Our group runs hair clinics, and its own workshop builds and services their treatment machines. In a transplant session a surgeon frees hundreds of follicles from the back of the scalp, one by one, and sets them again where hair is missing. The work is tiring, and tired hands damage grafts.

We need a hair transplant robot: a wheeled cart with an arm and a needle head. It frees follicles, opens the new sites and sets the grafts. Staff lift out the freed grafts, sort them and load them.

The patient sits awake beside the machine and moves a little. The machine has to find each hair, follow the scalp and notice unexpected contact. After a stop or a power failure the needles must leave the skin unaided, the arm must not drop, and one person must be able to move the head away. Whatever touches the patient is used once, and staff change it between patients. Saline, blood and disinfectant will splash the arm.

This is a premium product: precision and safety come before price, but tooling must suit the small number.

| Target | Limit |
|---|---|
| Yearly volume | 50 |
| Supply | 230 V, at most 2,200 W |
| Mass | at most 260 kg |
| Cart length | at most 1,000 mm |
| Width while being moved, wheels included | at most 700 mm |
| Door sills to cross | 15 mm |
| Floor out of level under the cart | up to 5 mm |
| Reach, shoulder to tool face | at least 800 mm |
| Load at the tool face, head included | 7 kg |
| Tool face | ISO 9409-1-50-7-M6 |
| Repeatability at the needle | 0.25 mm |
| Cutting depth | at least 8 mm |
| Grafts per loading | at least 20 |
| Arm sealing | IP54 |
| Electrical safety | IEC 60601-1 |

**Design reasoning**

**Reaching a scalp without crowding the surgeon**

The needle must meet each hair at the hair's own angle, over the whole scalp, from one cart position. A gantry over the chair would be stiff, but it boxes the patient in and can't go through a door. A six-axis arm fits on a cart, but each needle pose then leaves it only a few fixed elbow positions. I choose seven axes, so that the elbow can swing clear of the surgeon while the needle stays put. Upper arm and forearm are 400 mm each and the wrist adds 126 mm, which makes 926 mm from shoulder to tool face.

The arm's foot stands inside the cart and leans 20° forward. This brings the shoulder 340 × sin 20° = 116 mm ahead of the foot, toward the patient, while the foot stays over the frame. The price is that gravity now loads the first axis too.

**A cart that rolls, then stands still**

Locked castors still give on their swivels and tyres, so the arm never works on them. Four electric feet run down up to 10 mm below the treads and lift the cart 3 mm. For wheeling they rise 20 mm.

Stretched sideways, the arm (about 15 kg, centred 0.44 m out) and 7 kg at 0.93 m tip the cart about the foot line, 0.22 m from the middle, with (15 × 0.22 + 7 × 0.71) × 9.81 = 81 N m. The other 210 kg or so hold it with 210 × 0.21 × 9.81 = 430 N m. Forward, those 210 kg need only lie 57 mm behind the front feet. Transformer, controller and backup supply stand 200 to 480 mm behind them, on the floor plate, and a 25 mm steel plate adds 35 kg near the ground.

The front castors are only 210 mm apart, so that their wheels swing inside that plate. That is narrow for rolling, so the raised feet, further out, also serve to catch a lean.

**Seven joints from three drive sizes**

Backlash would show directly at the needle, which rules out plain planetary gears. Each joint is a hollow unit with a strain wave gear, a frameless motor, a crossed roller bearing, a brake, encoders on motor and output, and a torque sensor that notices contact.

One size for all would be simpler. But the largest bought set weighs 1.41 kg and the smallest 0.41 kg. Two large sets at the wrist would add 2 × 1.0 × 0.8 × 9.81 = 16 N m at the shoulder, most of what is spare there. Hence three sizes. Needed against lasting torque, with estimated link masses:

- A2, arm level: (15 × 0.44 + 7 × 0.926) × 9.81 = 128 N m, against 151.
- A1, leaning: 128 × sin 20° = 44 N m, against 151.
- A3 and A4, forearm level: (7.8 × 0.25 + 7 × 0.526) × 9.81 = 55 N m, against 75.
- A5 and A6: a 40 N needle push passes the wrist at 0.26 m and gives 10 N m; 7 kg, centred 0.13 m past the tool face, give 18 more. A5 has 75, A6 has 34.
- A7 turns the head about its own middle and has 34.

The A2 brake holds 1.5 × 160 = 240 N m at the output.

**Links that come apart again**

Three links stand end-on on a drive's output. A shrink fit would be stiff, but removing such a link means pulling through the roller bearing. Instead the link slips on with 0.06 mm of play, over a pin. Twelve radial M5 screws, in two opposite rows of six, pull its seat onto the spigot. Opposite rows bend the ring oval and close the play; evenly spaced screws would have to stretch or squeeze it all round. The shoulder's joint has the least in hand: I estimate that it slips at about 380 N m, against 270 N m of peak drive torque and tilt together. That rests on a friction value and must be tested on the first arm.

**Two needles in one head**

Harvesting and implanting need different needles. Changing tools in mid-session means handling sterile parts and finding the needle's offset again. So both needles sit in one head, parallel and 13 mm apart.

A sharp needle, 1.27 mm outside, slides inside a punch of 1.37 mm bore. It runs from 5 mm behind the punch's tip to 3 mm past it, scores the skin and draws back. The punch then turns and dissects. Its edge is drawn as thin as the needle's; a blunter one would put the root at less risk, so the edge has to be settled by cutting trials and redrawn before release. The spindle needs at most 0.1 N m at 800 rpm, or 8 W, from a 15 W motor. The implant needle runs out to 31.5 mm past the punch, so the punch stays clear of the skin. A rod pushes each graft from a 25-cell cartridge into it.

Clamping the patient's head would ease aiming but not an awake patient's day. Two stereo camera pairs follow the scalp instead.

**When the power goes**

A compression spring draws the whole tool back with an estimated 7 to 14 N, and a second spring draws back the implant needle. The pusher rod has no spring of its own and leaves with the tool. The joint brakes close. A guarded hold-to-run button then frees A1, so that the head swings aside without falling. Because A1 leans, the head tends to swing back until the button is let go. That is toward the patient, and a button on the rear door would lie 1.2 m from the hand at the head. So it sits on the wrist, sealed and glued into the printed cap, where the hand that pushes the head also holds the brake open. Its current comes over the bus inside the arm.

**Power inside, fluid outside**

Power and bus run through the hollow joints, from one drive board to the next. Suction fluid must not leak among them, so it goes outside the arm in a 5 mm line, beside one for the head's power and camera data. Both slide through clips, and a rubber grommet in the head takes their pull. The fluid ends in a jar outside the rear door, where staff can see it.

**Made fifty times a year**

- Links: sand-cast A356 with 4 mm walls, 1.5° of draft and machined seats. Die-casting tools for six shapes wouldn't pay, and milling from solid would turn most of the block into chips.
- Link covers and head shrouds: printed PA12, which needs no tools.
- Cart panels and deck: 4 mm ABS, formed over tools and trimmed. Injection moulds this large wouldn't pay either.
- Frame: welded 40 × 4 mm steel tube, with sleeves where screws clamp across it.
- Drive parts with bearing seats: turned, so that these run true.
- Patient-side hubs: polycarbonate, which insulates the patient from the head's metal.

**Building and servicing**

The undercarriage comes first, with the heavy equipment on its floor plate, then frame, loaded shelves, arm base and deck. Drive units are built on the bench and screwed in from the base outward. The head is calibrated on the bench and plugs into its flange under three screws. The front panel snaps off. For a new patient the lower cover unlatches, and needles, rod and guide slip out after five small set screws are slackened. That is fiddly, but each part returns to a shoulder. The points are bloody by then, so three stiff single-use caps are packed with the needle sets, and a long-handled holder comes with the machine. The caps grip the plastic hubs, which are 8 mm thick at the punch, 3.5 mm at the harvest needle and 7 mm at the implant needle. The holder, never fingers, pushes each cap on before the screw is slackened, and then draws it out with the point in it. The punch goes first, and the harvest needle that this bares is capped the same way. The caps' grip is to be tested on the first head. The model shows neither the caps nor their holder, so both have still to be drawn.

**Check against the brief**

- Volume: processes chosen for 50 a year; not costed.
- Supply: 230 V met. Power isn't shown yet: all motors at their peak would take 39 A × 48 V = 1.87 kW, and the other supplies at full rating 0.51 kW, together 2.38 kW. So the controller slows the joints before they take more than 25 A together, or 1.20 kW. The seven brakes, held open, take 7 × 8 W = 0.06 kW more. With an estimated 15% lost on the way, the machine then draws (1.20 + 0.06 + 0.51) / 0.85 = 2.08 kW, and 0.12 kW is left to recharge the backup supply. That hangs on the estimated loss, so the draw has to be measured, and the 25 A lowered if it is too high.
- Mass: about 230 kg estimated; to be weighed.
- Length: met, about 900 mm from bumper to stop button.
- Width: met, 603 mm with the rear castors turned sideways.
- Sills: met, the feet clear 20 mm.
- Floor: met, 7 mm remain after the 3 mm lift.
- Reach: met, 926 mm.
- Load: met for lasting torque on every axis but A2, on estimated masses. With the 7 kg centred 0.13 m past the tool face, A2 needs 137 of its 151 N m. That is too close for estimates, so the arm has to be weighed, and lightened if A2 falls short; the slip joints are to be tested.
- Tool face: met, seven M6 holes and a 6 mm pin hole on a 50 mm circle, round a 31.5 mm bore.
- Repeatability, IP54 and IEC 60601-1: to be tested.
- Cutting depth: 8 mm isn't assured. The feed would allow 20 - 8 = 12 mm, but the punch stands only 8 mm out of its holder, with nothing to spare for the tolerance of gluing it in. It must stand further out.
- Grafts: met, 25.
- Single use: open until the caps and their holder are drawn. Needles, hubs, rod, guide, cartridge, hose and check valve all come out; the line behind the valve is flushed.
- Needles leaving the skin: to be tested, with the needle pointing straight down and the actuators dead.
- Arm not dropping: met at rest, as A2's brake, the tightest, holds 240 N m against 137; catching a moving arm is to be tested.
- Contact sensing, finding each hair and following the scalp: to be tested.
- Moving the head by hand after a stop: to be tested with the button on the wrist, since A1 has to be turned back through its 160:1 gear.

One more need is missed: software alone ends the joints' travel, as the model has no stop lugs. While the button frees A1, not even software does, so before the robot is released every arm joint needs lugs just past its software limit. Their place in the closed joints, and their strength against peak torque and the arm's swing, have still to be worked out.

design.py (build123d, millimetres) builds the pieces and their assembly, and ends with product, the parts list, where each made piece names the folder of its shop programs. Part 1 of 5:

FILE: design.py
import math
from collections import defaultdict
from functools import cache, partial
from itertools import accumulate
from typing import NamedTuple

from build123d import *


# ---------------------------------------------------------------- cart skin
HALF = 258  # half the width over the side panels
WALL = 4  # formed ABS
CORNER = 36  # upright corners
SEAM = 225  # the side panels meet front panel and rear door here
GAP = 1  # between panels
FRONT_LINE = [(2, 40), (3, 100), (11, 185), (29, 260), (58, 360), (77, 460), (83, 570), (80, 675), (72, 760), (63, 845), (57, 930), (55, 1040)]
REAR_X, REAR_KNEE_Z, REAR_RADIUS, REAR_LEAN = 792, 590, 860, 21  # upright, then leaning out to the handle
CREASE = [(22, 40), (23, 150), (35, 222), (58, 287), (103, 341), (170, 388), (256, 422), (383, 447), (516, 456), (640, 457), (774, 451)]
CREASE_RISE, CREASE_ROOT, CREASE_RAMP = 6, 8, 28  # the lower flank stands proud; its ramp starts under the skin
DECK_Z, DECK_FRONT, DECK_REAR, DECK_KNEE, DECK_BLEND = 1012, 57, 880, 259, 200
DECK_SKIRT, DECK_EDGE, DECK_DRAFT = 18, 12, 1.2
TILT = 20  # of the deck's front, and of the arm that stands square to it
BORDER_FRONT, BORDER_REAR, BORDER_HALF, BORDER_WIDTH, BORDER_THICK = 70, 718, 245, 19, 1.5
SLOT_X, SLOT_LENGTH, SLOT_WIDTH, SLOT_DEPTH, LINER_WALL = 778, 416, 42, 16, 3
WELL_X, WELL_D = 190, 174
COLLAR_OUT, COLLAR_IN, COLLAR_RISE = 95, 76, 5  # the shoulder link is round where it passes the collar: the gap stays too narrow for a finger
LINE_D, LINE_CIRCLE, LINE_TURNS = 5, 167, (298, 286)  # the two outside lines, and their holes in the collar
TIE_X, TIE_WIDTH, LINE_LOOP = (480, 520), 3.6, (398, 690)  # they are tied to the top rail, and hang in a loop that pays out through the collar
BUMPER_Z, BUMPER_HEIGHT, BUMPER_OUT, BUMPER_WIDTH, BUMPER_EDGE = 50, 50, 12, 24, 7
ARCH_FROM, ARCH_TO, ARCH_RISE, ARCH_RADIUS, ARCH_SHIFT = 505, 610, 102, 90, 15

# ---------------------------------------------------------------- cart inside
TUBE, TUBE_WALL, TUBE_RADIUS = 40, 4, 6
CRUSH_SLEEVES = {5: 12, 10: 18}  # thread: outside diameter; welded in where a screw passes through a tube
BUSHES, BUSH_FLANGE, CLINCH = {4: (7, 12), 6: (10, 18)}, 1.6, (5.4, 0.9, 7.9, 2)  # bushes take a screw's preload through plastic: thread, shank, flange
LADDER_Y = 222  # the two side frames
FRONT_POST_X, MID_POST_X, REAR_POST_X, HANDLE_X = 170, 440, 740, 820
SILL_FROM, SILL_TO, RAIL_FROM, RAIL_Z, SLOPE_FRONT = 130, 770, 330, 960, 135
BALLAST_Z, BALLAST_THICK, BALLAST_FROM, BALLAST_TO, PLATE_HALF = 55, 25, 22, 548, 244
FLOOR_Z, FLOOR_THICK, FLOOR_FROM, FLOOR_TO = 155, 10, 32, 774
FLOOR_TOP = FLOOR_Z + FLOOR_THICK
COLUMN_X, TAIL_BOLT_X, COLUMN_D, COLUMN_WALL = (280, 490), 635, 30, 6
EAR_X, EAR_Y, EAR_WIDTH, EAR_THICK, TAIL_EAR = (140, 370), 230, 32, 10, (762, 100)
FOOT_PLACES, FOOT_D, FOOT_ROD, FOOT_GUIDE = ((88, 220), (564, 220)), 64, 20, 30
FOOT_LIFT, FOOT_DROP = 20, 10  # over and under the castors' treads: lifted, the feet still catch the cart before it can tip; run out, they level it and take it off its castors
JACK, JACK_SHIFT, JACK_SCREWS = (70, 40, 70), -13, (-38, 16)  # the feet's jacks hang under the floor plate
CASTOR_PLACES, CASTOR_PLATE, CASTOR_HOLES, CASTOR_TRAIL, WHEEL_D, WHEEL_WIDTH = ((160, 105), (708, 204)), (100, 76, 4), (80, 58), 35, 125, 32
EARTH_STUD, DOOR_STUD, LOCK_WASHER, EARTH_LUG = (735, -60), (-25, 270), (11, 6.4, 0.7), (12, 0.8, 20)  # the lug: ring, thickness, reach
ARM_PLATE, ARM_PLATE_HOLE, ARM_PLATE_BOLT_X = (240, 2 * LADDER_Y + TUBE, 20), 120, 55  # A1's board comes out through the hole
PAD_PLACES, PAD = ((FRONT_POST_X, 470), (FRONT_POST_X, 660), (MID_POST_X, 880), (REAR_POST_X, 570), (REAR_POST_X, 880)), (30, 80, 12)
DECK_BLOCKS, DECK_BLOCK = ((360, LADDER_Y), (680, LADDER_Y), (HANDLE_X + 4, 120)), 36
RIB_FROM, RIB_TO, RIB_THICK, RIB_STUDS, RIB_STEP, RIB_PLAY = 175, 900, 12, (300, 600), 700, 1
RIB_FINGER, RIB_BARB, RIB_SLIT = (25, 5), 0.6, 2  # the finger that snaps over a stud: length, width
CROSS_RIBS, CROSS_RIB_DEPTH = (200, 430, 660, 880), 40
SHELF_LEVELS, SHELF_WIDTH, SHELF_THICK, SHELF_FLANGE, SHELF_LIP, SHELF_SCREWS = (330, 470, 620), 190, 2.5, 62, 22, (32, 52)
DOOR_THICK, DOOR_SCREWS, DOOR_SPACER, DOOR_POST_Y, DOOR_POST_D = 2, (270, 545), 30, 70, 16
FAN, FAN_HOLES, FAN_PLACE, VENT_WIDTH, VENT_PITCH = 120, 105, (100, 450), 6, 10
INLET, INLET_PLACE, STOP_D, STOP_Z, PANEL_SCREWS, DOOR_UNIT_DEPTH = (56, 32), (-100, 270), 40, 930, 72, 18
CONNECTOR_PLACE, AIR_INLET_PLACE, AIR_SLOTS = (-100, 555), (100, 555), 7
TRAP_PLACE, TRAP, TRAP_OUT, COUPLING, COUPLING_Y = (100, 345), (60, 100), 46, (10, 16), 16  # outside the door, so that a spill runs to the floor


class Case(NamedTuple):
    """A bought unit in the cart, on feet at both ends."""
    sold_as: str
    size: tuple
    grams: int
    at: tuple  # x and y of its middle
    shelf: int  # 0: on the floor plate


CASES = {
    "Arm controller": Case("robot controller with safety inputs, 230 V in, 48 V outputs fused at 20 A and 25 A, 19 inch case on edge", (500, 190, 483), 23000, (458, 100), 0),
    "Isolating transformer": Case("medical isolating transformer 230 V 2200 VA with thermal fuse", (150, 170, 190), 19000, (292, -102), 0),
    "Backup supply": Case("uninterruptible power supply 230 V 2200 VA with remote off", (280, 170, 130), 12000, (565, -102), 0),
    "Auxiliary supply": Case("power supply 230 V to 48 V 1.5 A", (70, 90, 60), 350, (122, 58), 0),
    "Jack controller": Case("levelling controller 24 V with four reversing H-bridges 3 A, current sensing, end switch inputs and a contact for all feet loaded", (70, 90, 40), 250, (122, -58), 0),
    "Vision computer": Case("industrial computer 230 V 200 W", (250, 160, 90), 4200, (585, -102), 1),
    "Low voltage supply": Case("power supply 230 V to 24 V 10 A", (120, 100, 45), 800, (502, -102), 2),
    "Network switch": Case("Ethernet switch and input/output module 24 V 8 W", (90, 100, 35), 350, (662, -102), 2),
    "Suction pump": Case("diaphragm vacuum pump 24 V 30 W on rubber mounts, with solenoid valve", (130, 90, 110), 1800, (507, -102), 3),
    "Safety relay": Case("two-channel safety relay 24 V with force-guided contacts 10 A and a reset input", (90, 100, 45), 400, (662, -102), 3),
}
CASE_FOOT, CASE_FOOT_THICK = 22, 2

# ---------------------------------------------------------------- drive units
ROLLER_WIDTH, SHOULDER_STEP, CLAMP_THICK, SEAL_WIDTH = 8, 6, 3, 4
SENSOR_THICK, SENSOR_GAP, SPOKE_ANGLE, LEAD_ANGLE, MOTOR_LEAD_ANGLE = 6, 0.5, 11, 22.5, 60
GAUGE_TURN = 45  # the gauges read the spokes' shear; neighbours lie opposite ways, so that torque unbalances the bridge
SPLINE_RIM, CUP_RECESS, GEAR_FIT = (1, 2), 1, 0.02  # pilots of the circular spline (wall, height) and of the flexspline, H6
SLIP, PILOT, GLUE, PRESS = 0.03, 0.1, 0.06, 0.01  # on the diameter
NIP, SEAL_SQUEEZE, LEAD_HOLE = 0.03, 0.3, 3
SHIM, CLAMP_GAP = 0.2, 0.2  # a shim, peeled to each roller bearing's measured width, gives the outer ring its nip; the inner clamp bears on its ring only
TUBE_BUSH, BUSH_PLAY, LINER = (0.5, 8), 0.08, 0.25  # the central tube's rear bearing (wall, length), its play before it is pressed in, and the wall of the tube's lining
BOARD_D, BOARD_HOLE, BOARD_CIRCLE, BOARD_THICK, BOARD_SPACER = 68, 14, 60, 1.6, 15
# The board's sockets: angle and radius of each mouth. Those at the rim face out, the others face the hole.
SOCKETS = {"outer bus": (315, 28), "motor": (90, 32.5), "brake": (190, 28), "encoder": (0, 28), "inner bus": (0, 13), "torque": (270, 15), "release": (120, 28)}
STUDS, STUD_HOLES, STUD_HEIGHT = {-1: (-14.5, 0.5), 1: (-14, -11.5)}, {-1: 3.2, 1: 4.3}, 7  # 48 V on M3, 0 V on M4: the feed's ring terminals, in and out, share each stud
SOCKET_HEIGHT, SOCKET_PEG, PEG_BACK = 4, 3, 4.6  # the motor's socket has a peg behind the mouth
ENCODER_D, ENCODER_ROOM, READER = 30, 8, (18, 7, 7)
ISO_FLANGE, ISO_CIRCLE, ISO_BORE, ISO_PIN, PIN_LENGTH = 63, 50, 31.5, 6, 14  # ISO 9409-1-50-7-M6


class Unit(NamedTuple):
    """A hollow drive unit along z, its output up and its flange seated on z = 0. Screws are (thread, circle)."""
    size: int  # of the strain wave gear
    mount: tuple
    rim: float
    lid: float  # the outer clamp plate
    reach: float  # from the rim to the output face
    body: float
    room: float
    roller: tuple  # crossed roller bearing: bore, outside
    output: tuple
    recess: tuple  # in the output face: diameter, depth
    clamp_circle: float
    hub: tuple  # of the torque sensor: thread, circle, diameter
    slots: tuple  # between its spokes: circle, width
    ring: tuple  # circular spline: thread, circle, outside, width
    gear: tuple  # pitch diameter, length
    cup: tuple  # flexspline's boss: thread, circle, diameter, thickness
    ball: tuple  # number, bore, outside, width
    shaft: tuple  # bore, across flats
    tube: float
    stator: tuple  # outside, length
    rotor: tuple  # bore, outside, length
    back: float  # the rear plate
    brake: tuple  # outside, length, screw circle, N m
    torque: tuple  # lasting, peak
    watts: int
    grams: tuple  # gear, motor, brake, roller bearing

    flange = property(lambda u: u.mount[1] + 2 * u.mount[0])
    face = property(lambda u: u.rim + u.reach)
    heads = property(lambda u: u.rim + u.lid + u.mount[0])
    spigot = property(lambda u: ISO_FLANGE if u.size == 20 else u.roller[0] + SHOULDER_STEP)
    running_bore = property(lambda u: u.flange + 2 * RUNNING_GAP)
    roller_top = property(lambda u: u.rim - 1)
    roller_foot = property(lambda u: u.roller_top - ROLLER_WIDTH)
    gear_top = property(lambda u: u.roller_foot - CLAMP_THICK - SENSOR_GAP - SENSOR_THICK)
    wall_top = property(lambda u: u.gear_top - u.gear[1])
    wall_foot = property(lambda u: u.wall_top - u.ball[3] - (2 if u.size == 20 else 3))
    stator_top = property(lambda u: u.wall_foot - 1)
    back_top = property(lambda u: u.stator_top - u.stator[1] - 0.5)
    back_foot = property(lambda u: u.back_top - u.back)
    rear_ball = property(lambda u: u.back_foot + 1.6)
    rotor_foot = property(lambda u: u.stator_top - (u.stator[1] + u.rotor[2]) / 2)
    brake_foot = property(lambda u: u.back_foot - u.brake[1])
    end = property(lambda u: u.brake_foot - ENCODER_ROOM)
    can = property(lambda u: u.stator[0] + 7)  # the housing round the motor
    motor_leads = property(lambda u: 3 if u.size == 20 else 5)  # their hole in the rear plate
    spacer = property(lambda u: 5 * math.ceil((u.brake[1] + ENCODER_ROOM + 2) / 5))


LARGE = Unit(32, (4, 124), 26, 6, 21, 117, 113, (100, 116), (6, 80), (64, 20), 90, (5, 54, 66), (76, 6), (4, 100, 110, 9), (80, 22), (5, 45, 54, 4), (6805, 25, 37, 7),
             (17, 21.5), 16, (85, 27), (36, 52, 16), 7, (52, 18, 46, 1.5), (151, 176), 400, (510, 560, 210, 130))
MEDIUM = Unit(25, (4, 106), 11, 6, 21, 97, 91, (80, 96), (5, 68), (55, 22), 70, (4, 46, 56), (62, 4), (3, 75, 85, 7), (63, 17), (4, 39, 47, 3), (6804, 20, 32, 7),
              (15, 17.5), 14, (69, 22), (30, 42, 14), 7, (48, 14, 42, 0.8), (75, 110), 250, (240, 300, 140, 105))
SMALL = Unit(20, (3, 84), 11, 5, 10, 77, 73, (60, 76), (6, ISO_CIRCLE), (ISO_BORE, 6), 52, (3, 34, 42), (49, 4), (3, 62, 70, 6), (50, 14), (3, 32, 38, 3), (6803, 17, 26, 5),
             (13, 15), 12, (50, 16), (24, 31, 10), 6, (42, 12, 36, 0.3), (34, 40), 140, (130, 100, 95, 80))
UNITS = {1: LARGE, 2: LARGE, 3: MEDIUM, 4: MEDIUM, 5: MEDIUM, 6: SMALL, 7: SMALL}

# ---------------------------------------------------------------- arm
SHOULDER = (139, 0, 1125)
SHOULDER_HEIGHT, UPPER_ARM, FOREARM, A7_REACH, FLANGE_REACH = 340, 400, 400, 81, 126
POSE = (0, 0, 85, 100, 3, 61, 4)  # of A1 to A7, from the arm straight up
FOOT_TURN = 91  # of the foot on its plate
LIMITS = (170, 120, 170, 120, 170, 120, 175)
SPEEDS = (98, 98, 100, 130, 140, 180, 180)
RATIOS = (160, 160, 160, 160, 100, 160, 160)
# Where each drive unit's flange seats, from the pitch axis next to it
A1_SEAT, A3_SEAT, A5_SEAT, A6_SEAT, A7_SEAT = 215, 190, 182, 46, 105
LINK_WALL, JOINT_GAP, STOCK, DRAFT = 4, 1, 3, 1.5
SEATS = {1: A1_SEAT, 2: A3_SEAT, 3: UPPER_ARM - A3_SEAT, 4: A5_SEAT, 5: FOREARM - A5_SEAT}  # at each link's tube end
RING_DEPTH, WEB, WEB_PILOT, WEB_HOLE = 12, 7, 2, 28
RUNNING_GAP, HEAD_GAP, BORE_STOCK = 1, 1.5, 2  # each link is bored where it turns round a drive's flange, and faced over the screw heads
# A roll link slips on its output flange, against a shoulder and over a pin. Two opposite rows of countersunk screws, at 6 N m, draw its seat onto the dry spigot
RIM_THREAD, RIM_ROW, RIM_PITCH = 5, 6, 13  # screws in a row, and degrees between them
RIM_DROP, RIM_SINK, RIM_SCREW_LENGTH, PIN_BOSS = 5.5, 0.4, 25, 12
FORK_HUB, FORK_LID = 79, (-112, -52, 5)  # under its cover, a cast lid (from, to, thickness) closes the wrist fork's neck to a box
GASKET, GASKET_FITTED, COVER_SEAT, COVER_BOSS, BOSS_DEPTH, SCOOP = 1.5, 1, 4, 11, 13, 6.5
BOSS_RUN_ON = {2: 2, 3: 2}  # in these links the cover's bosses run on into the web or the pin's boss, and leave no fin of sand
WRIST_BARREL, NOSE_D, NOSE_PILOT, NOSE_TOP, SCALLOP, CAP_BOARD_Z = 100, 101, 92, 113, (10, 14), -69
CAP_TILT, CAP_SCOOP, CAP_BOSS = 50, 10, 14
RELEASE_Y, RELEASE_WALL, RELEASE = -70, 19, (28, 16, 20)  # the button that frees the brakes: face and depth of its turret on the wrist's cap; its guard, shank and length
BASE_D, BASE_FOOT, BASE_NECK, BASE_CIRCLE, BASE_WALL = 216, 14, 142, 184, 6
BAND_SEAT, BAND_WIDTH, BAND_THICK, BAND_CLIP, BAND_TURNS = 122.6, 32, 1.6, (17, 17, 10), {3: 96, 5: 90}


class Link(NamedTuple):
    """A cast link about its pitch axis (y), the tube toward -z and the bulge toward +y.
    A row is a section over a chord of the middle plane: y and z of its inner end, of its outer end, and the half width."""
    rows: tuple
    cover: float  # the cover's joint face
    screws: tuple  # of the cover: x and z


LINKS = {
    1: Link(((-71, -218, 71, -218, 71), (-71, -193, 71, -192, 71), (-71, -168, 71, -164, 71), (-69, -142, 73, -134, 70), (-42, -120, 86, -96, 64), (-16, -105, 103, -52, 63),
             (0, -90, 112, -2, 66), (7, -80, 100, 46, 70), (6, -73, 54, 70, 71), (2, -71, 22, 71, 71), (-3, -71, -3, 71, 71)), 72, ((52, 4), (-52, 4), (0, -108))),
    2: Link(((-63, -193, 63, -193, 63), (-63, -170, 65, -166, 63), (-58, -145, 73, -132, 62), (-45, -122, 88, -90, 61), (-24, -103, 104, -46, 62),
             (-2, -89, 111, 0, 66), (7, -80, 99, 47, 70), (6, -73, 54, 70, 71), (2, -71, 22, 71, 71), (-3, -71, -3, 71, 71)), 70, ((52, 4), (-52, 4), (0, -106))),
    3: Link(((-63, -213, 63, -213, 63), (-63, -188, 63, -185, 63), (-58, -160, 68, -148, 62), (-43, -129, 84, -100, 60), (-19, -102, 103, -52, 58),
             (-1, -84, 113, -2, 59), (7, -72, 100, 41, 62), (6, -65, 54, 62, 63), (2, -63, 22, 63, 63), (-3, -63, -3, 63, 63)), 68, ((48, 4), (-48, 4), (0, -112))),
    4: Link(((-63, -185, 63, -185, 63), (-63, -162, 64, -159, 63), (-58, -137, 71, -127, 62), (-45, -114, 86, -87, 60), (-24, -95, 102, -44, 59),
             (-2, -81, 110, 1, 60), (7, -72, 97, 42, 62), (6, -65, 53, 62, 63), (2, -63, 22, 63, 63), (-3, -63, -3, 63, 63)), 68, ((48, 4), (-48, 4), (0, -100))),
    5: Link(((-63, -221, 63, -221, 63), (-63, -195, 63, -193, 63), (-56, -169, 68, -165, 62), (-32, -140, 77, -135, 58), (8, -113, 87, -103, 53), (42, -84, 95, -70, 49),
             (57, -44, 99, -36, 47), (60, 0, 100, 0, 46), (61, 26, 96, 26, 38), (65, 41, 87, 41, 21), (72, 45, 80, 45, 7)), 86, ((0, -57), (0, -72))),
    6: Link(((-51, 84, 51, 84, 51), (-52, 64, 53, 64, 52), (-56, 36, 59, 36, 54), (-59, 0, 62, 0, 55), (-57, -38, 59, -38, 53), (-48, -68, 48, -68, 45),
             (-29, -87, 29, -87, 28), (-8, -93, 8, -93, 8)), 8, ((47, 0), (-47, 0))),
}

# ---------------------------------------------------------------- head, about the middle of the tool flange
SHROUD_WALL = 2.5
# x and z of each section's lower end, of its upper end, the half width, and how square it is below and above
SHROUD = ((-164, -84, -164, -68, 10, 2.2, 2.2), (-159, -100, -159, -57, 28, 2.4, 3), (-143, -124, -143, -49, 47, 2.5, 4), (-110, -157, -110, -45, 60, 2.6, 5),
          (-55, -192, -55, -45, 66, 2.8, 6), (10, -220, 10, -46, 68, 3, 6), (70, -232, 70, -53, 68, 3.2, 6), (115, -232, 115, -70, 67, 3.5, 6),
          (146, -228, 146, -100, 63, 4, 5), (161, -220, 161, -135, 50, 4, 4), (166, -205, 166, -165, 26, 3, 3))
OPENING = ((180, -146), (153, -149), (116, -156), (75, -166), (46, -176), (25, -189), (10, -207), (0, -240))
GREY_LINE = ((-175, -66), (-157, -72), (-132, -93), (-98, -121), (-63, -147), (-27, -168), (17, -186), (50, -194))
PANEL_LINE, LINE_GROOVE, SHROUD_GAP = (-130, 112, 76), 1, 0.4  # round the top: from, to, width
LINE_SLOT, LINE_ENTRIES = (-98, 46, 12), (-108, -88)  # middle, length, width; where the two lines enter it
GROMMET, GROMMET_TOP, GROMMET_HOLE, GROMMET_SQUEEZE, GROMMET_LEDGE = (52, 19, 8), -48.5, 4, 0.3, 1.5  # the lines' cord grip, shut in under the slot
NECK_FLANGE, NECK_THICK, NECK_D, NECK_LENGTH, NECK_SCREWS = 66, 12, 34, 86, (-64, -79)
NECK_SPIGOT, NECK_LOCKS = 26, (112.5, 247.5, 337.5)  # the head plugs into its flange, and three screws hold it there
NECK_COLLAR = (50, 42, -45, -27)  # diameters and heights of its foot and top
EYE_X, EYE_THICK, EYE_CIRCLE, LINE_PITCH = -52, 3, 58, 9
TIP, TOOL_SLOPE = (75, -229), 33  # the punch's tip, and how it dips
# The head's inside. The tool's sizes run along the punch from its tip, with z square to it.
SHROUD_SCREWS, NOSE_SCREW, BOSS_D, BOSS_FLOOR = ((-36, -64), (32, -66), (94, -82)), (-66, -57), 10, 5
LATCHES, LATCH_Y, LATCH, BARB = ((-108, -113), (-24, -170)), 49, (10, 1.5, 8), 0.6  # width, thickness, height of the catch
CHASSIS_THICK, CHASSIS_TOP, CHASSIS_BACK = 10, -56, ((-46, -56), (40, -56), (102, -73), (128, -100))
AIM, CAMERA_REACH, CAMERA_TILTS, CAMERA_SPREAD, CAMERA_OUT, CAMERA_SCREWS = 8, 105, (-7, 17), 16, 23, 22
CAMERA, LENS, BRIDGE, BRIDGE_FLAT, LAMP, LAMP_SCREWS, LAMP_SPACER = (29, 29, 30), (16, 22), (34, 2), 9, (32, 22), 23, 8
HUB_BOX, HUB_AT, HUB_SCREWS = (40, 18, 32), (-122, 1, -84), (24, 11)
FRAME_WIDTH, FRAME_UNDER, FRAME_TOP, FRAME_FRONT, FRAME_REAR = 28, 35, 41, -38, -218
BEARING_WALL, MOTOR_WALL, IMPLANT_Z = (-86, -62, -12), (-106, -98, -27), 13  # rear, front, foot
FEED_X, FEED, FEED_CARRIAGE, FORCE_SENSOR, FEED_SCREWS = -130, (90, 30, 12), (36, 30, 5), (60, 22, 10), (24, 22)
FEED_TRAVEL, NEEDLE_TRAVEL, PUSHER_TRAVEL, IMPLANT_TRAVEL = 20, 8, 85, 42
SPRING_D, SPRING_WIRE, SPRING_Z, SPRING_LUG, SPRING_PIN = 14, 0.9, 52, (6, 60), (10, 20)  # without power, the feed's spring draws the needles out of the skin
SLIDE_WIDTH, SLIDE_HEIGHT, SLIDE_RAIL, CARRIAGE, YOKE, YOKE_SCREWS = 14, 10, 0.8, (14, 4.5), (10, 16), 10
SLIDES = {"Needle": (-98, 72, -123), "Pusher": (-161, 100, -203), "Index": (-49, 78, -49), "Implant": (-88, 60, -111)}  # middle, length, carriage
FLANKS, FLANK_SCREWS = {"Needle": (-1, 13), "Implant": (1, 27)}, (-101, -70)  # these two slides lie on the frame's flanks: side, height
NEEDLE_YOKE, YOKE_CHEEK, SEAT_DEPTH, SLEEVE_SEAT = (16, 5.5, -5.5, 4.5), 4, 8, 13  # length, and its bar's end, foot and top
IMPLANT_ARM, BRACKET_THICK, BRACKET_SCREWS = (7, 36.5, 50), 6, (40, 46.5)  # thickness, and its beam's foot and top
MODULE, SPINDLE_TEETH, PINION_TEETH, GEAR_X, GEAR_WIDTH, BACKLASH = 0.5, 40, 24, -92, 5, 0.05
MOTOR_Z, MOTOR, MOTOR_SHAFT = -MODULE * (SPINDLE_TEETH + PINION_TEETH) / 2, (16, 40), 3
SPINDLE_BALL, SPINDLE_NOSE, SPINDLE_TO, HOLDER_D, PUNCH_OUT, FLAT = (688, 8, 16, 5), 7, -52, 14, 8, (0.5, 7)
RETURN_SPRING, POST_Z, POST_X, SPRING_POST = (7, 0.6), 44, (-215, -101), (3, 5, 8)  # it draws the implant needle back; its posts: neck, shoulder, the neck's length
SLEEVE_D, SLEEVE_BORE, SPINDLE_BORE, SLEEVE_TO, NEEDLE_BACK, STEM_D, STEM_LENGTH = 3.5, 1.1, 4, -42, 5, 4, 16
GUIDE_FLANGE, GUIDE_BORES, WIPER = 4.8, (1.6, 0.9), 2  # the rod's guide
NEEDLE_HUB, HUB_GRIP, HUB_WELL, BRACKET_CHEEK = (5, 7), 8, (2, 6), 8  # the implant needle's hub: shank and grip, the grip's length, the well for the glue
SLEEVE_TAIL, HOSE, CHECK_VALVE, SPIGOT = (2.4, 11), (4, 2.2, 16), (8, 12), 7  # diameters and length; a hose is drawn a little stretched
PUNCH, NEEDLE, IMPLANT_NEEDLE, ROD = (1.65, 1.37, 22), (1.27, 1, 50), (1.1, 0.9, 34), (0.8, 144)  # outside, bore, length
CELLS, CELL_PITCH, CARTRIDGE, PEG_Y, PEG_D, PEG_HEIGHT = 25, 2, (8, 54, 5.5), 22, 3, 2.5
PEG_FLATS, CELL_MOUTH, MAGNET, MAGNET_Y = 2.2, 1.6, (5, 1.5), 13


# ================================================================ modelling helpers
LOW, HIGH = (Align.CENTER, Align.CENTER, Align.MIN), (Align.CENTER, Align.CENTER, Align.MAX)
FAR = 1500
UP, DOWN, FLIP = (0, 0, 1), (0, 0, -1), Rot(X=180)
PITCH = {2: 0.4, 2.5: 0.45, 3: 0.5, 4: 0.7, 5: 0.8, 6: 1, 8: 1.25, 10: 1.5, 12: 1.75}
CLEARANCE = {2: 2.4, 2.5: 2.9, 3: 3.4, 4: 4.5, 5: 5.5, 6: 6.6, 8: 9, 10: 11}
HEAD_D = {2: 3.8, 2.5: 4.5, 3: 5.5, 4: 7, 5: 8.5, 6: 10, 8: 13, 10: 16}


def sin(degrees):
    return math.sin(math.radians(degrees))


def cos(degrees):
    return math.cos(math.radians(degrees))


def tan(degrees):
    return math.tan(math.radians(degrees))


def shifted(points, by):
    """A curve's points, moved to the left of its direction."""
    near = [(points[max(k - 1, 0)], points[min(k + 1, len(points) - 1)]) for k in range(len(points))]
    return [(x - by * (b[1] - a[1]) / math.dist(a, b), y + by * (b[0] - a[0]) / math.dist(a, b)) for (x, y), (a, b) in zip(points, near)]


def between(rows, steps):
    """More rows, on smooth curves through the given ones."""
    ends = [[2 * a - b for a, b in zip(rows[0], rows[1])], *rows, [2 * a - b for a, b in zip(rows[-1], rows[-2])]]
    blend = lambda t, p, a, b, q: a + t * (b - p + t * (2 * p - 5 * a + 4 * b - q + t * (3 * (a - b) + q - p))) / 2
    return [tuple(blend(i / steps, *v) for v in zip(*ends[k:k + 4])) for k in range(len(rows) - 1) for i in range(steps)] + [tuple(rows[-1])]


def sections(rows, wall=0, closed=(0, 0), plane=Plane.YZ):
    """The faces to loft a skin through, or with wall the room inside it. closed: how many sections the room leaves out at a closed end."""
    rows = between([(*row, 2, 2)[:7] for row in rows], 2)
    if wall:
        middle = [((r[0] + r[2]) / 2, (r[1] + r[3]) / 2) for r in rows]
        half = len(rows) // 2
        (y, z), (y0, z0), (y1, z1) = middle[half], rows[half][:2], middle[half + 1]
        side = math.copysign(wall, (y1 - y) * (z - z0) - (z1 - z) * (y - y0))
        run = [sum(map(math.dist, middle[:k], middle[1:k + 1])) for k in range(len(rows))]
        widths = shifted([(s, r[4]) for s, r in zip(run, rows)], -wall)
        slopes = [wall * wall / max(r[4] - w[1], wall / 2) for r, w in zip(rows, widths)]
        rows = [(*a, *b, r[4] - less, *r[5:]) for a, b, r, less in zip(shifted([r[:2] for r in rows], side), shifted([r[2:4] for r in rows], -side), rows, slopes)]
        rows = rows[closed[0]:len(rows) - closed[1]]
    faces, count = [], 16 if all(r[5:] == (2, 2) for r in rows) else 32
    for y0, z0, y1, z1, half, *fullness in rows:
        points = []
        for k in range(count):
            along, across = -cos(360 * k / count), sin(360 * k / count)
            n = fullness[along > 0]
            r = (abs(along) ** n + abs(across) ** n) ** (-1 / n)
            points.append(plane.from_local_coords(((y0 + y1 + (y1 - y0) * r * along) / 2, (z0 + z1 + (z1 - z0) * r * along) / 2, half * r * across)))
        way, steps = plane.z_dir * half * math.tau / count, list(range(count // 2 + 1))
        lean = (points[count // 2] - points[0]).normalized() * way.length * tan(DRAFT)  # both halves lean in from the parting
        halves = [(points[:count // 2 + 1], [way + lean, lean - way]), ([*points[count // 2:], points[0]], [-way - lean, way - lean])]
        faces.append(Face(Wire([Edge.make_spline(spots, ways, parameters=steps, scale=False) for spots, ways in halves])))
    return faces


def facing(at, way):
    """A place for a hole or screw: on a face, with z out of it."""
    return Plane(at, z_dir=way).location


def bolt_circle(d, count, z=0, start=0, way=UP):
    return [facing((d / 2 * cos(start + 360 * k / count), d / 2 * sin(start + 360 * k / count), z), way) for k in range(count)]


def radial(r, count, z, start=0):
    return [facing((r * cos(a), r * sin(a), z), (cos(a), sin(a), 0)) for a in (start + 360 * k / count for k in range(count))]


def within(frame, places):
    return [frame * place for place in places]


def lowered(places, by):
    return [place * Pos(Z=-by) for place in places]


class Bore(NamedTuple):
    """One line of a piece's hole table."""
    place: Location
    d: float
    depth: float
    kind: str  # drill, flat, ream, bore, sink or tap


def drill(piece, places, d, depth, kind="drill"):
    with Locations(*places):
        if kind == "sink":
            Cone(d / 2 - depth, d / 2, depth, align=HIGH, mode=Mode.SUBTRACT)
        else:
            Cylinder(d / 2, depth, align=HIGH, mode=Mode.SUBTRACT)
    piece.holes = [*getattr(piece, "holes", []), *(Bore(place, d, depth, kind) for place in places)]


def tap(piece, places, m, depth, blind=False):
    drill(piece, places, round(m - PITCH[m] + 0.001, 2 if m < 3 else 1), depth + 2 * PITCH[m] * blind)
    drill(piece, places, m, depth, "tap")


def clear(piece, places, m, depth, counterbore=0, countersunk=False):
    drill(piece, places, CLEARANCE[m], depth)
    if counterbore:
        drill(piece, places, HEAD_D[m] + (0.5 if m < 6 else 1), counterbore, "flat")
    if countersunk:
        drill(piece, places, 2.24 * m, (2.24 * m - CLEARANCE[m]) / 2, "sink")


def drilled(piece):
    """The piece with its hole table."""
    piece.part.holes = piece.holes
    return piece.part


def broken(profile, edge=0.4):
    """A half section (radius, z; anticlockwise) with its square outside corners chamfered."""
    out = []
    for a, b, c in zip([profile[-1], *profile], profile, [*profile[1:], profile[0]]):
        la, lc = math.dist(a, b), math.dist(b, c)
        if b[0] and (b[0] - a[0]) * (c[1] - b[1]) - (b[1] - a[1]) * (c[0] - b[0]) > 0.99 * la * lc and min(la, lc) > 2.2 * edge:
            out += [tuple(q + (p - q) * edge / length for p, q in zip(end, b)) for end, length in ((a, la), (c, lc))]
        else:
            out.append(b)
    return out


def stepped(outside, inside, edge=0.4):
    """A half section from the diameters outside and inside, each listed upward as z, diameter, z, diameter ... z."""
    corners = lambda steps: [(steps[k] / 2, steps[k + i]) for k in range(1, len(steps), 2) for i in (-1, 1)]
    return broken(corners(outside) + corners(inside)[::-1], edge)


def half_section(profile):
    with BuildSketch(Plane.XZ) as section:
        Polygon(*profile, align=None)
    return section.sketch


def turned(section):
    with BuildPart() as piece:
        revolve(half_section(section), Axis.Z)
    return piece.part


def ring(outside, inside, foot, top, edge=0.3):
    return turned(stepped((foot, outside, top), (foot, inside, top), edge))


def both_sides(places):
    return [(x, side * y) for x, y in places for side in (-1, 1)]


# ================================================================ cart skin
def side_view(y=0):
    """A sketch plane with x along the cart and y up; its normal points to -y."""
    return Plane.XZ.offset(-y)


def rear_line(inset=0):
    """Foot, knee and top of the rear face; the corner at the knee is rounded by REAR_RADIUS."""
    knee = REAR_KNEE_Z + (REAR_RADIUS + inset) * tan(REAR_LEAN / 2)
    top = FRONT_LINE[-1][1]
    return [(REAR_X - inset, FRONT_LINE[0][1]), (REAR_X - inset, knee), (REAR_X - inset + (top - knee) * tan(REAR_LEAN), top)]


@cache
def cart_body(inset=0):
    """The cart's flanks and ends as one solid, or the room at that depth under the skin."""
    front, rear = shifted(between(FRONT_LINE, 3), -inset), rear_line(inset)
    with BuildPart() as body:
        with BuildSketch(side_view()):
            with BuildLine():
                Spline(*front)
                FilletPolyline(*rear, radius=REAR_RADIUS + inset)
                Line(front[0], rear[0])
                Line(front[-1], rear[-1])
            make_face()
        extrude(amount=HALF - inset, both=True)
        upright = body.edges().filter_by(lambda e: abs(e.center().Y) > HALF - inset - GAP and e.bounding_box().size.Z > CORNER)
        fillet(upright, CORNER - inset)
    return body.part


@cache
def lower_flank(inset, side):
    """The raised field under the curved crease."""
    crease = between(CREASE, 3)
    with BuildPart() as flank:
        for y in (HALF - CREASE_ROOT, HALF + CREASE_RISE - inset):
            step = (y - HALF + CREASE_ROOT) / tan(CREASE_RAMP) + inset / sin(CREASE_RAMP)
            curve = shifted(crease, -step)
            z0, z1 = CREASE[0][1], curve[-1][1]
            curve = [*curve[:-1], (CREASE[-1][0] - step, z1)]
            with BuildSketch(side_view(side * y)):
                with BuildLine():
                    add(Edge.make_spline([Vector(at) for at in curve], parameters=list(accumulate(map(math.dist, crease, crease[1:]), initial=0))))
                    Polyline(curve[-1], (curve[-1][0], z0), curve[0])
                make_face()
        loft(ruled=True)
    return flank.part


def deck_line(down=0):
    """Front, knee and rear of the deck's top, or of a level that lies so far under it."""
    knee = (DECK_KNEE + down * tan(TILT / 2), DECK_Z - down)
    return [(-CORNER, knee[1] - (knee[0] + CORNER) * tan(TILT)), knee, (DECK_REAR + CORNER, knee[1])]


def arch_line(up=0):
    """The bumper's lower edge, or a line that lies so far above it."""
    shift, z = ARCH_SHIFT * (1 - min(up / BUMPER_HEIGHT, 1)), BUMPER_Z + up
    return [(-FAR / 10, z), (ARCH_FROM + shift, z), (ARCH_TO + shift, z + ARCH_RISE), (DECK_REAR + FAR / 10, z + ARCH_RISE)]


def under(line, radius, half=HALF + CORNER):
    """All that lies under a line of the side view."""
    with BuildPart() as below:
        with BuildSketch(side_view()):
            with BuildLine():
                FilletPolyline(*line, radius=radius)
                Polyline(line[-1], (line[-1][0], 0), (line[0][0], 0), line[0])
            make_face()
        extrude(amount=half, both=True)
    return below.part


def under_deck(down=0):
    return under(deck_line(down), DECK_BLEND - down)


def under_arch(up=0):
    return under(arch_line(up), ARCH_RADIUS, 2 * HALF)


def side_panel(side):
    with BuildPart() as panel:
        add(cart_body())
        add(lower_flank(0, side))
        add(cart_body(WALL), mode=Mode.SUBTRACT)
        add(lower_flank(WALL, side), mode=Mode.SUBTRACT)
        split(bisect_by=Plane((0, side * SEAM, 0), z_dir=(0, side, 0)))
        add(under_deck(DECK_SKIRT + GAP), mode=Mode.INTERSECT)
        add(under_arch(BUMPER_HEIGHT + GAP), mode=Mode.SUBTRACT)
    return panel.part


def make_right_panel():
    return side_panel(-1)


def make_left_panel():
    return side_panel(1)


def make_front_panel():
    x, z = deck_line(DECK_SKIRT + GAP)[1]
    bottom, top = BUMPER_Z + BUMPER_HEIGHT + GAP, round(z - (x - DECK_FRONT) * tan(TILT))
    with BuildPart() as panel:
        add(cart_body())
        add(cart_body(WALL), mode=Mode.SUBTRACT)
        with Locations((0, 0, bottom)):
            Box(REAR_X, 2 * (SEAM - GAP), top - bottom, align=LOW, mode=Mode.INTERSECT)
    return panel.part


def deck_plan(inset=0):
    with BuildSketch() as plan:
        with Locations(((DECK_FRONT + DECK_REAR) / 2, 0)):
            RectangleRounded(DECK_REAR - DECK_FRONT - 2 * inset, 2 * (HALF - inset), CORNER - inset)
    return plan.sketch


@cache
def deck_body(inset=0):
    with BuildPart() as body:
        extrude(Pos(Z=DECK_Z - DECK_BLEND / 2) * deck_plan(inset - GAP), amount=DECK_BLEND, taper=DECK_DRAFT)
        add(under_deck(inset), mode=Mode.INTERSECT)
        top = body.faces().filter_by(lambda f: f.normal_at().Z > 0.5)
        fillet(body.edges().filter_by(lambda e: sum(e in f.edges() for f in top) == 1), DECK_EDGE - inset)
    return body.part


def deck_openings():
    with BuildSketch() as openings:
        with Locations((WELL_X, 0)):
            Circle(WELL_D / 2)
        with Locations((SLOT_X, 0)):
            SlotOverall(SLOT_LENGTH, SLOT_WIDTH, rotation=90)
    return openings.sketch


def make_deck():
    with BuildPart() as deck:
        add(deck_body())
        add(deck_body(WALL), mode=Mode.SUBTRACT)
        add(under_deck(DECK_SKIRT), mode=Mode.SUBTRACT)
        extrude(deck_openings(), amount=FAR, mode=Mode.SUBTRACT)
    return deck.part


def border_flat():
    """The grey border as it is cut. x = 0 where the deck's bend leaves the level part, and the front lies at -x."""
    run = DECK_BLEND * tan(TILT / 2)
    bend = (DECK_BLEND + BORDER_THICK / 2) * math.radians(TILT)
    front, rear = -bend + run - (DECK_KNEE - BORDER_FRONT) / cos(TILT), BORDER_REAR - DECK_KNEE - run
    with BuildSketch() as flat:
        for inset, mode in ((0, Mode.ADD), (BORDER_WIDTH, Mode.SUBTRACT)):
            with BuildSketch(mode=mode) as ring:
                with Locations(((front + rear) / 2, 0)):
                    Rectangle(rear - front - 2 * inset, 2 * (BORDER_HALF - inset))
                fillet(ring.vertices().group_by(Axis.X)[0], 2 * CORNER - inset)
                fillet(ring.vertices().group_by(Axis.X)[-1], CORNER - BORDER_WIDTH / 2 - inset)
    return flat.sketch, bend, DECK_KNEE + run


def make_border():
    flat, bend, level = border_flat()
    hinge = Axis((level, 0, DECK_Z - DECK_BLEND), (0, -1, 0))
    with BuildPart() as border:
        extrude(Pos(level, 0, DECK_Z) * flat.split(Plane.YZ), amount=BORDER_THICK)
        revolve(border.faces().filter_by(Axis.X).group_by(Axis.X)[0], hinge, TILT)
        extrude((Pos(level + bend, 0, DECK_Z) * flat.split(Plane.YZ.offset(-bend), Keep.BOTTOM)).rotate(hinge, TILT), amount=BORDER_THICK)
    return border.part


def line_holes(z):
    return [place for turn in LINE_TURNS for place in bolt_circle(LINE_CIRCLE, 1, z, turn)]


def make_collar():
    """About A1, with z = 0 on the deck's slope."""
    with BuildPart() as collar:
        with Locations((0, 0, COLLAR_RISE)):
            Cylinder(COLLAR_OUT, 4 * COLLAR_RISE, align=HIGH)
        fillet(collar.edges().sort_by(Axis.Z)[-1], COLLAR_RISE - 1)
        add(WELL.inverse() * deck_body(), mode=Mode.SUBTRACT)
        Cylinder(COLLAR_IN + 2, 2 * COLLAR_RISE, align=HIGH)  # the spigot in the deck's opening
        Cylinder(COLLAR_IN, FAR, mode=Mode.SUBTRACT)
        fillet(collar.faces().sort_by(Axis.Z)[-1].inner_wires()[0].edges(), COLLAR_RISE - 1)
        drill(collar, line_holes(COLLAR_RISE), LINE_D + 1, 2 * COLLAR_RISE)
        drill(collar, line_holes(COLLAR_RISE), LINE_D + 3, 1, "sink")
    return collar.part


def bumper_plan(inset=0):
    with BuildSketch() as plan:
        with Locations((REAR_X / 2, 0)):
            RectangleRounded(REAR_X + 2 * (BUMPER_OUT - inset), 2 * (HALF + BUMPER_OUT - inset), CORNER + BUMPER_OUT - inset)
    return plan.sketch

def make_bumper():
    with BuildPart() as bumper:
        extrude(bumper_plan(), amount=FAR)
        add(under_arch(BUMPER_HEIGHT), mode=Mode.INTERSECT)
        add(under_arch(), mode=Mode.SUBTRACT)
        flat = bumper.faces().filter_by(lambda f: abs(f.normal_at().Z) > 0.3)
        fillet(bumper.edges().filter_by(lambda e: sum(e in f.edges() for f in flat) == 1), BUMPER_EDGE)
        extrude(bumper_plan(BUMPER_WIDTH), amount=FAR, mode=Mode.SUBTRACT)
        for place, thick in bumper_ears():
            with BuildSketch(Plane(place).offset(-thick)):
                SlotCenterToCenter(EAR_WIDTH / 2, EAR_WIDTH, rotation=90 * (thick == EAR_THICK))
                with Locations((EAR_WIDTH / 2, 0) if thick > EAR_THICK else (0, math.copysign(EAR_WIDTH / 3, place.position.Y))):
                    Rectangle(EAR_WIDTH, EAR_WIDTH)
                Circle(BUSHES[6][0] / 2 + 0.5, mode=Mode.SUBTRACT)
            extrude(amount=thick)
    return bumper.part


def bumper_ears():
    """The top of each ear, and its thickness: four lie on the ballast, two on the floor plate."""
    low, high = BALLAST_Z + BALLAST_THICK + EAR_THICK, BALLAST_Z + BALLAST_THICK + EAR_THICK + ARCH_RISE
    return [(Pos(x, y, low), EAR_THICK) for x, y in both_sides([(x, EAR_Y) for x in EAR_X])] + [(Pos(x, y, high), high - FLOOR_TOP) for x, y in both_sides([TAIL_EAR])]


def make_handle_liner():
    """The grey finger well under the deck's slot, its rim on z = 0."""
    with BuildPart() as liner:
        with BuildSketch():
            SlotOverall(SLOT_LENGTH + 4 * LINER_WALL, SLOT_WIDTH + 4 * LINER_WALL)
        extrude(amount=-SLOT_DEPTH - LINER_WALL)
        with BuildSketch():
            SlotOverall(SLOT_LENGTH, SLOT_WIDTH)
        extrude(amount=-SLOT_DEPTH, mode=Mode.SUBTRACT)
    return liner.part


# ================================================================ cart inside
def door_run():
    """Lengths of the door's upright part, of its bend and of its leaning part, and the height of its foot."""
    foot, top = BUMPER_Z + BUMPER_HEIGHT + ARCH_RISE + GAP, DECK_Z - DECK_SKIRT - 2 * GAP
    return REAR_KNEE_Z - foot, (REAR_RADIUS + DOOR_THICK / 2) * math.radians(REAR_LEAN), (top - REAR_KNEE_Z - (REAR_RADIUS + DOOR_THICK) * sin(REAR_LEAN)) / cos(REAR_LEAN), foot


def door_flat():
    """The door as it is cut, seen from behind, with y the height up to the bend. Also the stop button's middle."""
    upright, bend, leaning, foot = door_run()
    stop = REAR_KNEE_Z + bend + (STOP_Z - REAR_KNEE_Z - REAR_RADIUS * sin(REAR_LEAN)) / cos(REAR_LEAN)
    with BuildSketch() as flat:
        with Locations((0, foot)):
            Rectangle(2 * (SEAM - GAP), upright + bend + leaning, align=(Align.CENTER, Align.MIN))
        with Locations(*[(side * (LADDER_Y - TUBE / 4), z) for side in (-1, 1) for z in DOOR_SCREWS], *door_post_holes()):
            Circle(CLEARANCE[4] / 2, mode=Mode.SUBTRACT)
        with Locations(*[(side * FAN_PLACE[0], FAN_PLACE[1]) for side in (-1, 1)]):
            with GridLocations(FAN_HOLES, FAN_HOLES, 2, 2):
                Circle(CLEARANCE[4] / 2, mode=Mode.SUBTRACT)
            for y in range(-5 * VENT_PITCH, 6 * VENT_PITCH, VENT_PITCH):
                with Locations((0, y)):
                    SlotOverall(round(2 * math.sqrt((FAN / 2 - 3) ** 2 - y * y)), VENT_WIDTH, mode=Mode.SUBTRACT)
        with Locations(AIR_INLET_PLACE), GridLocations(0, VENT_PITCH, 1, AIR_SLOTS):
            SlotOverall(FAN, VENT_WIDTH, mode=Mode.SUBTRACT)
        with Locations(INLET_PLACE, CONNECTOR_PLACE, TRAP_PLACE, (0, stop)), GridLocations(PANEL_SCREWS, 0, 2, 1):
            Circle(CLEARANCE[4] / 2, mode=Mode.SUBTRACT)
        with Locations(DOOR_STUD):
            Circle(CLEARANCE[6] / 2, mode=Mode.SUBTRACT)
        with Locations(TRAP_PLACE), Locations(*couplings()):
            Circle(COUPLING[0] / 2 + 1, mode=Mode.SUBTRACT)
        with Locations(INLET_PLACE, CONNECTOR_PLACE):
            RectangleRounded(INLET[0] + 1, INLET[1] + 1, 2, mode=Mode.SUBTRACT)
        with Locations((0, stop)):
            Circle(STOP_D / 2 + 1, mode=Mode.SUBTRACT)
    return flat.sketch, stop


def couplings():
    """Of the suction trap's holder, about the middle between its screws."""
    return [(side * COUPLING_Y, COUPLING[1]) for side in (-1, 1)]


def on_door(y):
    """Takes the flat door to its place, for what lies at the height y of the flat: z = 0 is the inner face."""
    upright = Plane((REAR_X - DOOR_THICK, 0, 0), x_dir=(0, 1, 0), z_dir=(1, 0, 0)).location
    if y <= REAR_KNEE_Z:
        return upright
    return Pos(REAR_X + REAR_RADIUS, 0, REAR_KNEE_Z) * Rot(Y=REAR_LEAN) * Pos(-REAR_X - REAR_RADIUS, 0, -REAR_KNEE_Z - door_run()[1]) * upright


def door_post_holes():
    """On the flat door, square over the middle of the cross tube."""
    y = round((on_door(FAR).inverse() * Pos(HANDLE_X + TUBE / 2, 0, RAIL_Z)).position.Y)
    return [(side * DOOR_POST_Y, y) for side in (-1, 1)]


def door_post_length():
    return ((on_door(FAR) * Pos(door_post_holes()[0])).position.X - HANDLE_X - TUBE / 2) / cos(REAR_LEAN)


def make_door_post():
    """Welded to the cross tube, it backs the door beside the stop button; z = 0 lies on the door."""
    with BuildPart() as post:
        Cylinder(DOOR_POST_D / 2, 2 * TUBE, align=LOW)
        split(bisect_by=Plane((0, 0, door_post_length()), z_dir=(sin(REAR_LEAN), 0, -cos(REAR_LEAN))))
        tap(post, [facing((0, 0, 0), DOWN)], 4, 10, blind=True)
    return drilled(post)


def make_rear_door():
    flat, bent = door_flat()[0], REAR_KNEE_Z + door_run()[1]
    with BuildPart() as door:
        extrude(on_door(0) * flat.split(Plane.XZ.offset(-REAR_KNEE_Z)), amount=DOOR_THICK, dir=(1, 0, 0))
        revolve(door.faces().sort_by(Axis.Z)[-1], Axis((REAR_X + REAR_RADIUS, 0, REAR_KNEE_Z), (0, 1, 0)), REAR_LEAN)
        extrude(on_door(bent) * flat.split(Plane.XZ.offset(-bent), Keep.BOTTOM), amount=DOOR_THICK, dir=(cos(REAR_LEAN), 0, -sin(REAR_LEAN)))
    return door.part


def castor_screws():
    return [facing((x + i * CASTOR_HOLES[0] / 2, y + k * CASTOR_HOLES[1] / 2, FLOOR_Z), DOWN) for x, y in both_sides(CASTOR_PLACES) for i in (-1, 1) for k in (-1, 1)]


def jack_screws(z):
    return [Pos(x, 0, z) for x in JACK_SCREWS]


def case_screws(case):
    """About the middle of its underside."""
    length, width, _ = case.size
    return [Pos(i * (length / 2 + CASE_FOOT * 2 / 3), y) for i in (-1, 1) for y in ((0,) if case.shelf else (-width / 4, width / 4))]


def make_ballast():
    top = BALLAST_Z + BALLAST_THICK
    with BuildPart() as plate:
        with BuildSketch(Plane.XY.offset(BALLAST_Z)):
            with Locations(((BALLAST_FROM + BALLAST_TO) / 2, 0)):
                RectangleRounded(BALLAST_TO - BALLAST_FROM, 2 * PLATE_HALF, CORNER)
            with Locations((CASTOR_PLACES[0][0], 0)):  # the front castors swing in it
                swing = WHEEL_D / 2 + CASTOR_TRAIL + 5
                SlotCenterToCenter(2 * CASTOR_PLACES[0][1], 2 * swing, rotation=90, mode=Mode.SUBTRACT)
            with Locations(*both_sides([(FOOT_PLACES[0][0], PLATE_HALF)])):  # the front feet go in from the side
                SlotCenterToCenter(2 * (PLATE_HALF - FOOT_PLACES[0][1]), FOOT_ROD + 6, rotation=90, mode=Mode.SUBTRACT)
        extrude(amount=BALLAST_THICK)
        tap(plate, [Pos(x, y, top) for x, y in both_sides([(x, LADDER_Y) for x in COLUMN_X])], 10, BALLAST_THICK)
        tap(plate, lowered([place for place, _ in bumper_ears()[:4]], EAR_THICK), 6, BALLAST_THICK / 2, blind=True)
    return drilled(plate)


def make_column():
    with BuildPart() as column:
        with BuildSketch():
            Circle(COLUMN_D / 2)
            Circle(COLUMN_D / 2 - COLUMN_WALL, mode=Mode.SUBTRACT)
        extrude(amount=FLOOR_Z - BALLAST_Z - BALLAST_THICK)
    return column.part


def make_floor_plate():
    with BuildPart() as plate:
        with BuildSketch(Plane.XY.offset(FLOOR_Z)):
            with Locations(((FLOOR_FROM + FLOOR_TO) / 2, 0)):
                RectangleRounded(FLOOR_TO - FLOOR_FROM, 2 * PLATE_HALF, TUBE / 2)
            with Locations(*both_sides([(x, PLATE_HALF) for x in EAR_X])):  # the bumper's ears pass here
                RectangleRounded(EAR_WIDTH + 6, 2 * (PLATE_HALF - EAR_Y + EAR_WIDTH - 4), 6, mode=Mode.SUBTRACT)
        extrude(amount=FLOOR_THICK)
        clear(plate, [Pos(x, y, FLOOR_TOP) for x, y in both_sides([(x, LADDER_Y) for x in COLUMN_X])], 10, FLOOR_THICK)
        clear(plate, [Pos(at) * screw for at in both_sides(FOOT_PLACES) for screw in jack_screws(FLOOR_TOP)], 6, FLOOR_THICK, countersunk=True)
        tap(plate, [Pos(x, y, FLOOR_TOP) for x, y in both_sides([(TAIL_BOLT_X, LADDER_Y)])], 10, FLOOR_THICK)
        tap(plate, [Pos(*place.position) * Pos(Z=FLOOR_THICK) for place in castor_screws()], 8, FLOOR_THICK)
        tap(plate, [Pos(x, y, FLOOR_TOP) for x, y in [*both_sides([TAIL_EAR]), EARTH_STUD]], 6, FLOOR_THICK)
        tap(plate, [Pos(*case.at, FLOOR_TOP) * place for case in CASES.values() if not case.shelf for place in case_screws(case)], 6, FLOOR_THICK)
    return drilled(plate)


def tube_section(plane):
    with BuildSketch(plane) as section:
        RectangleRounded(TUBE, TUBE, TUBE_RADIUS)
        RectangleRounded(TUBE - 2 * TUBE_WALL, TUBE - 2 * TUBE_WALL, TUBE_RADIUS - TUBE_WALL, mode=Mode.SUBTRACT)
    return section.sketch


def crush_sleeve_section(m):
    return stepped((-TUBE, CRUSH_SLEEVES[m] - PILOT, 0), (-TUBE, CLEARANCE[m], 0), 0.3)


def make_crush_sleeve(m):
    return turned(crush_sleeve_section(m))


def sill_holes():
    return [facing((x, 0, -TUBE / 2), DOWN) for x in (*COLUMN_X, TAIL_BOLT_X)]


def top_rail_holes():
    return [Pos(x, 0, TUBE / 2) for x, _ in DECK_BLOCKS[:2]]


def cross_tube_holes():
    return [Pos(x - HANDLE_X, y, TUBE / 2) for x, y in both_sides(DECK_BLOCKS[2:])]


def sloping_rail_holes():
    return [Pos(side * ARM_PLATE_BOLT_X, 0, TUBE / 2) for side in (-1, 1)]


def make_sill():
    with BuildPart() as sill:
        extrude(tube_section(Plane.YZ.offset(SILL_FROM)), amount=SILL_TO - SILL_FROM)
        drill(sill, sill_holes(), CRUSH_SLEEVES[10], TUBE)
    return drilled(sill)


def make_top_rail():
    with BuildPart() as rail:
        extrude(tube_section(Plane.YZ.offset(RAIL_FROM)), amount=HANDLE_X + TUBE / 2 - RAIL_FROM)
        drill(rail, top_rail_holes(), CRUSH_SLEEVES[5], TUBE)
    return drilled(rail)


def make_cross_tube():
    with BuildPart() as tube:
        extrude(tube_section(Plane.XZ), amount=LADDER_Y - TUBE / 2, both=True)
        drill(tube, cross_tube_holes(), CRUSH_SLEEVES[5], TUBE)
    return drilled(tube)


def slope_end():
    """Where the sloping rail's middle line meets the mid post, along the rail."""
    return (MID_POST_X - TUBE / 2 - SLOPE.position.X) / cos(TILT)


def make_sloping_rail():
    with BuildPart() as rail:
        extrude(tube_section(Plane.YZ.offset(-SLOPE_FRONT)), amount=2 * SLOPE_FRONT + 2 * TUBE)
        split(bisect_by=Plane((slope_end(), 0, 0), z_dir=(-cos(TILT), 0, sin(TILT))))
        drill(rail, sloping_rail_holes(), CRUSH_SLEEVES[10], TUBE)
    return drilled(rail)


def front_post_top():
    x, _, z = (SLOPE * Pos(Z=-TUBE / 2)).position
    return z + (FRONT_POST_X - x) * tan(TILT)


def post_holes(heights):
    """In both flanks, so that left and right posts are one piece."""
    return [facing((0, side * TUBE / 2, z), (0, side, 0)) for z in heights for side in (-1, 1)]


def pad_holes(x, side=-1):
    return [facing((0, side * TUBE / 2, z), (0, side, 0)) for at, z in PAD_PLACES if at == x]


def make_front_post():
    with BuildPart() as post:
        extrude(tube_section(Plane.XY.offset(FLOOR_TOP + TUBE)), amount=RAIL_Z)
        split(bisect_by=Plane((0, 0, front_post_top()), z_dir=(sin(TILT), 0, -cos(TILT))))
        drill(post, pad_holes(FRONT_POST_X), CRUSH_SLEEVES[5], TUBE)
        tap(post, post_holes(RIB_STUDS), 4, TUBE_WALL)
    return drilled(post)


def make_post():
    """Mid and rear posts."""
    with BuildPart() as post:
        extrude(tube_section(Plane.XY.offset(FLOOR_TOP + TUBE)), amount=RAIL_Z - FLOOR_TOP - 1.5 * TUBE)
        drill(post, pad_holes(REAR_POST_X), CRUSH_SLEEVES[5], TUBE)
        tap(post, post_holes([level + z for level in SHELF_LEVELS for z in SHELF_SCREWS])[1::2], 4, TUBE_WALL)
        tap(post, [facing((TUBE / 2, side * TUBE / 4, z), (1, 0, 0)) for z in DOOR_SCREWS for side in (-1, 1)], 4, TUBE_WALL)
    return drilled(post)


def foot_bolts(z=0):
    return bolt_circle(BASE_CIRCLE, 4, z, 45)


def foot_pins(z=0, way=UP):
    return bolt_circle(BASE_CIRCLE, 4, z, way=way)[:2]


def make_arm_plate():
    """Its top on z = 0, about A1."""
    length, width, thick = ARM_PLATE
    with BuildPart() as plate:
        with BuildSketch():
            RectangleRounded(length, width, TUBE / 4)
            Circle(ARM_PLATE_HOLE / 2, mode=Mode.SUBTRACT)
        extrude(amount=-thick)
        tap(plate, [Pos(x, y) for x, y in both_sides([(side * ARM_PLATE_BOLT_X, LADDER_Y) for side in (-1, 1)])], 10, thick)
        tap(plate, within(Rot(Z=FOOT_TURN), foot_bolts()), 8, thick)
        drill(plate, within(Rot(Z=FOOT_TURN), foot_pins()), ISO_PIN, PIN_LENGTH / 2, "ream")
    return drilled(plate)


def make_shelf(level):
    """Its underside on z = 0; the flange lies on the right-hand posts."""
    wall, x0, x1 = TUBE / 2 - LADDER_Y, MID_POST_X - TUBE / 2, REAR_POST_X + TUBE / 2
    with BuildPart() as shelf:
        with BuildSketch(Plane.YZ.offset(x0)):
            for inset, mode in ((0, Mode.ADD), (SHELF_THICK, Mode.SUBTRACT)):
                with Locations((wall + SHELF_WIDTH / 2, SHELF_FLANGE)):
                    RectangleRounded(SHELF_WIDTH - 2 * inset, 2 * (SHELF_FLANGE - inset), 2 * SHELF_THICK - inset, mode=mode)
            with Locations((wall, SHELF_FLANGE), (wall + SHELF_WIDTH / 2, SHELF_LIP)):
                Rectangle(SHELF_WIDTH, 2 * SHELF_FLANGE, align=Align.MIN, mode=Mode.SUBTRACT)
        extrude(amount=x1 - x0)
        clear(shelf, shelf_screws(), 4, SHELF_THICK)
        drill(shelf, shelf_nuts(level, SHELF_THICK), CLINCH[0], SHELF_THICK)
    return drilled(shelf)


def shelf_nuts(level, z):
    return [Pos(*case.at, z) * place for case in CASES.values() if case.shelf == level for place in case_screws(case)]


def shelf_screws():
    return [facing((x, TUBE / 2 - LADDER_Y + SHELF_THICK, z), (0, 1, 0)) for x in (MID_POST_X, REAR_POST_X) for z in SHELF_SCREWS]


def make_panel_pad():
    """Glued into a side panel, and tapped for the screw through a post."""
    with BuildPart() as pad:
        Box(*PAD, align=HIGH)
        tap(pad, [Pos()], 5, PAD[2])
    return drilled(pad)


def make_deck_block():
    height = DECK_Z - WALL - RAIL_Z - TUBE / 2
    with BuildPart() as block:
        Box(DECK_BLOCK, DECK_BLOCK, height, align=LOW)
        tap(block, [facing((0, 0, 0), DOWN)], 5, height - 10, blind=True)
    return drilled(block)


def panel_back():
    """The front panel's inner face, in the side view."""
    return Edge.make_spline([Vector(at) for at in shifted(between(FRONT_LINE, 3), -WALL)])
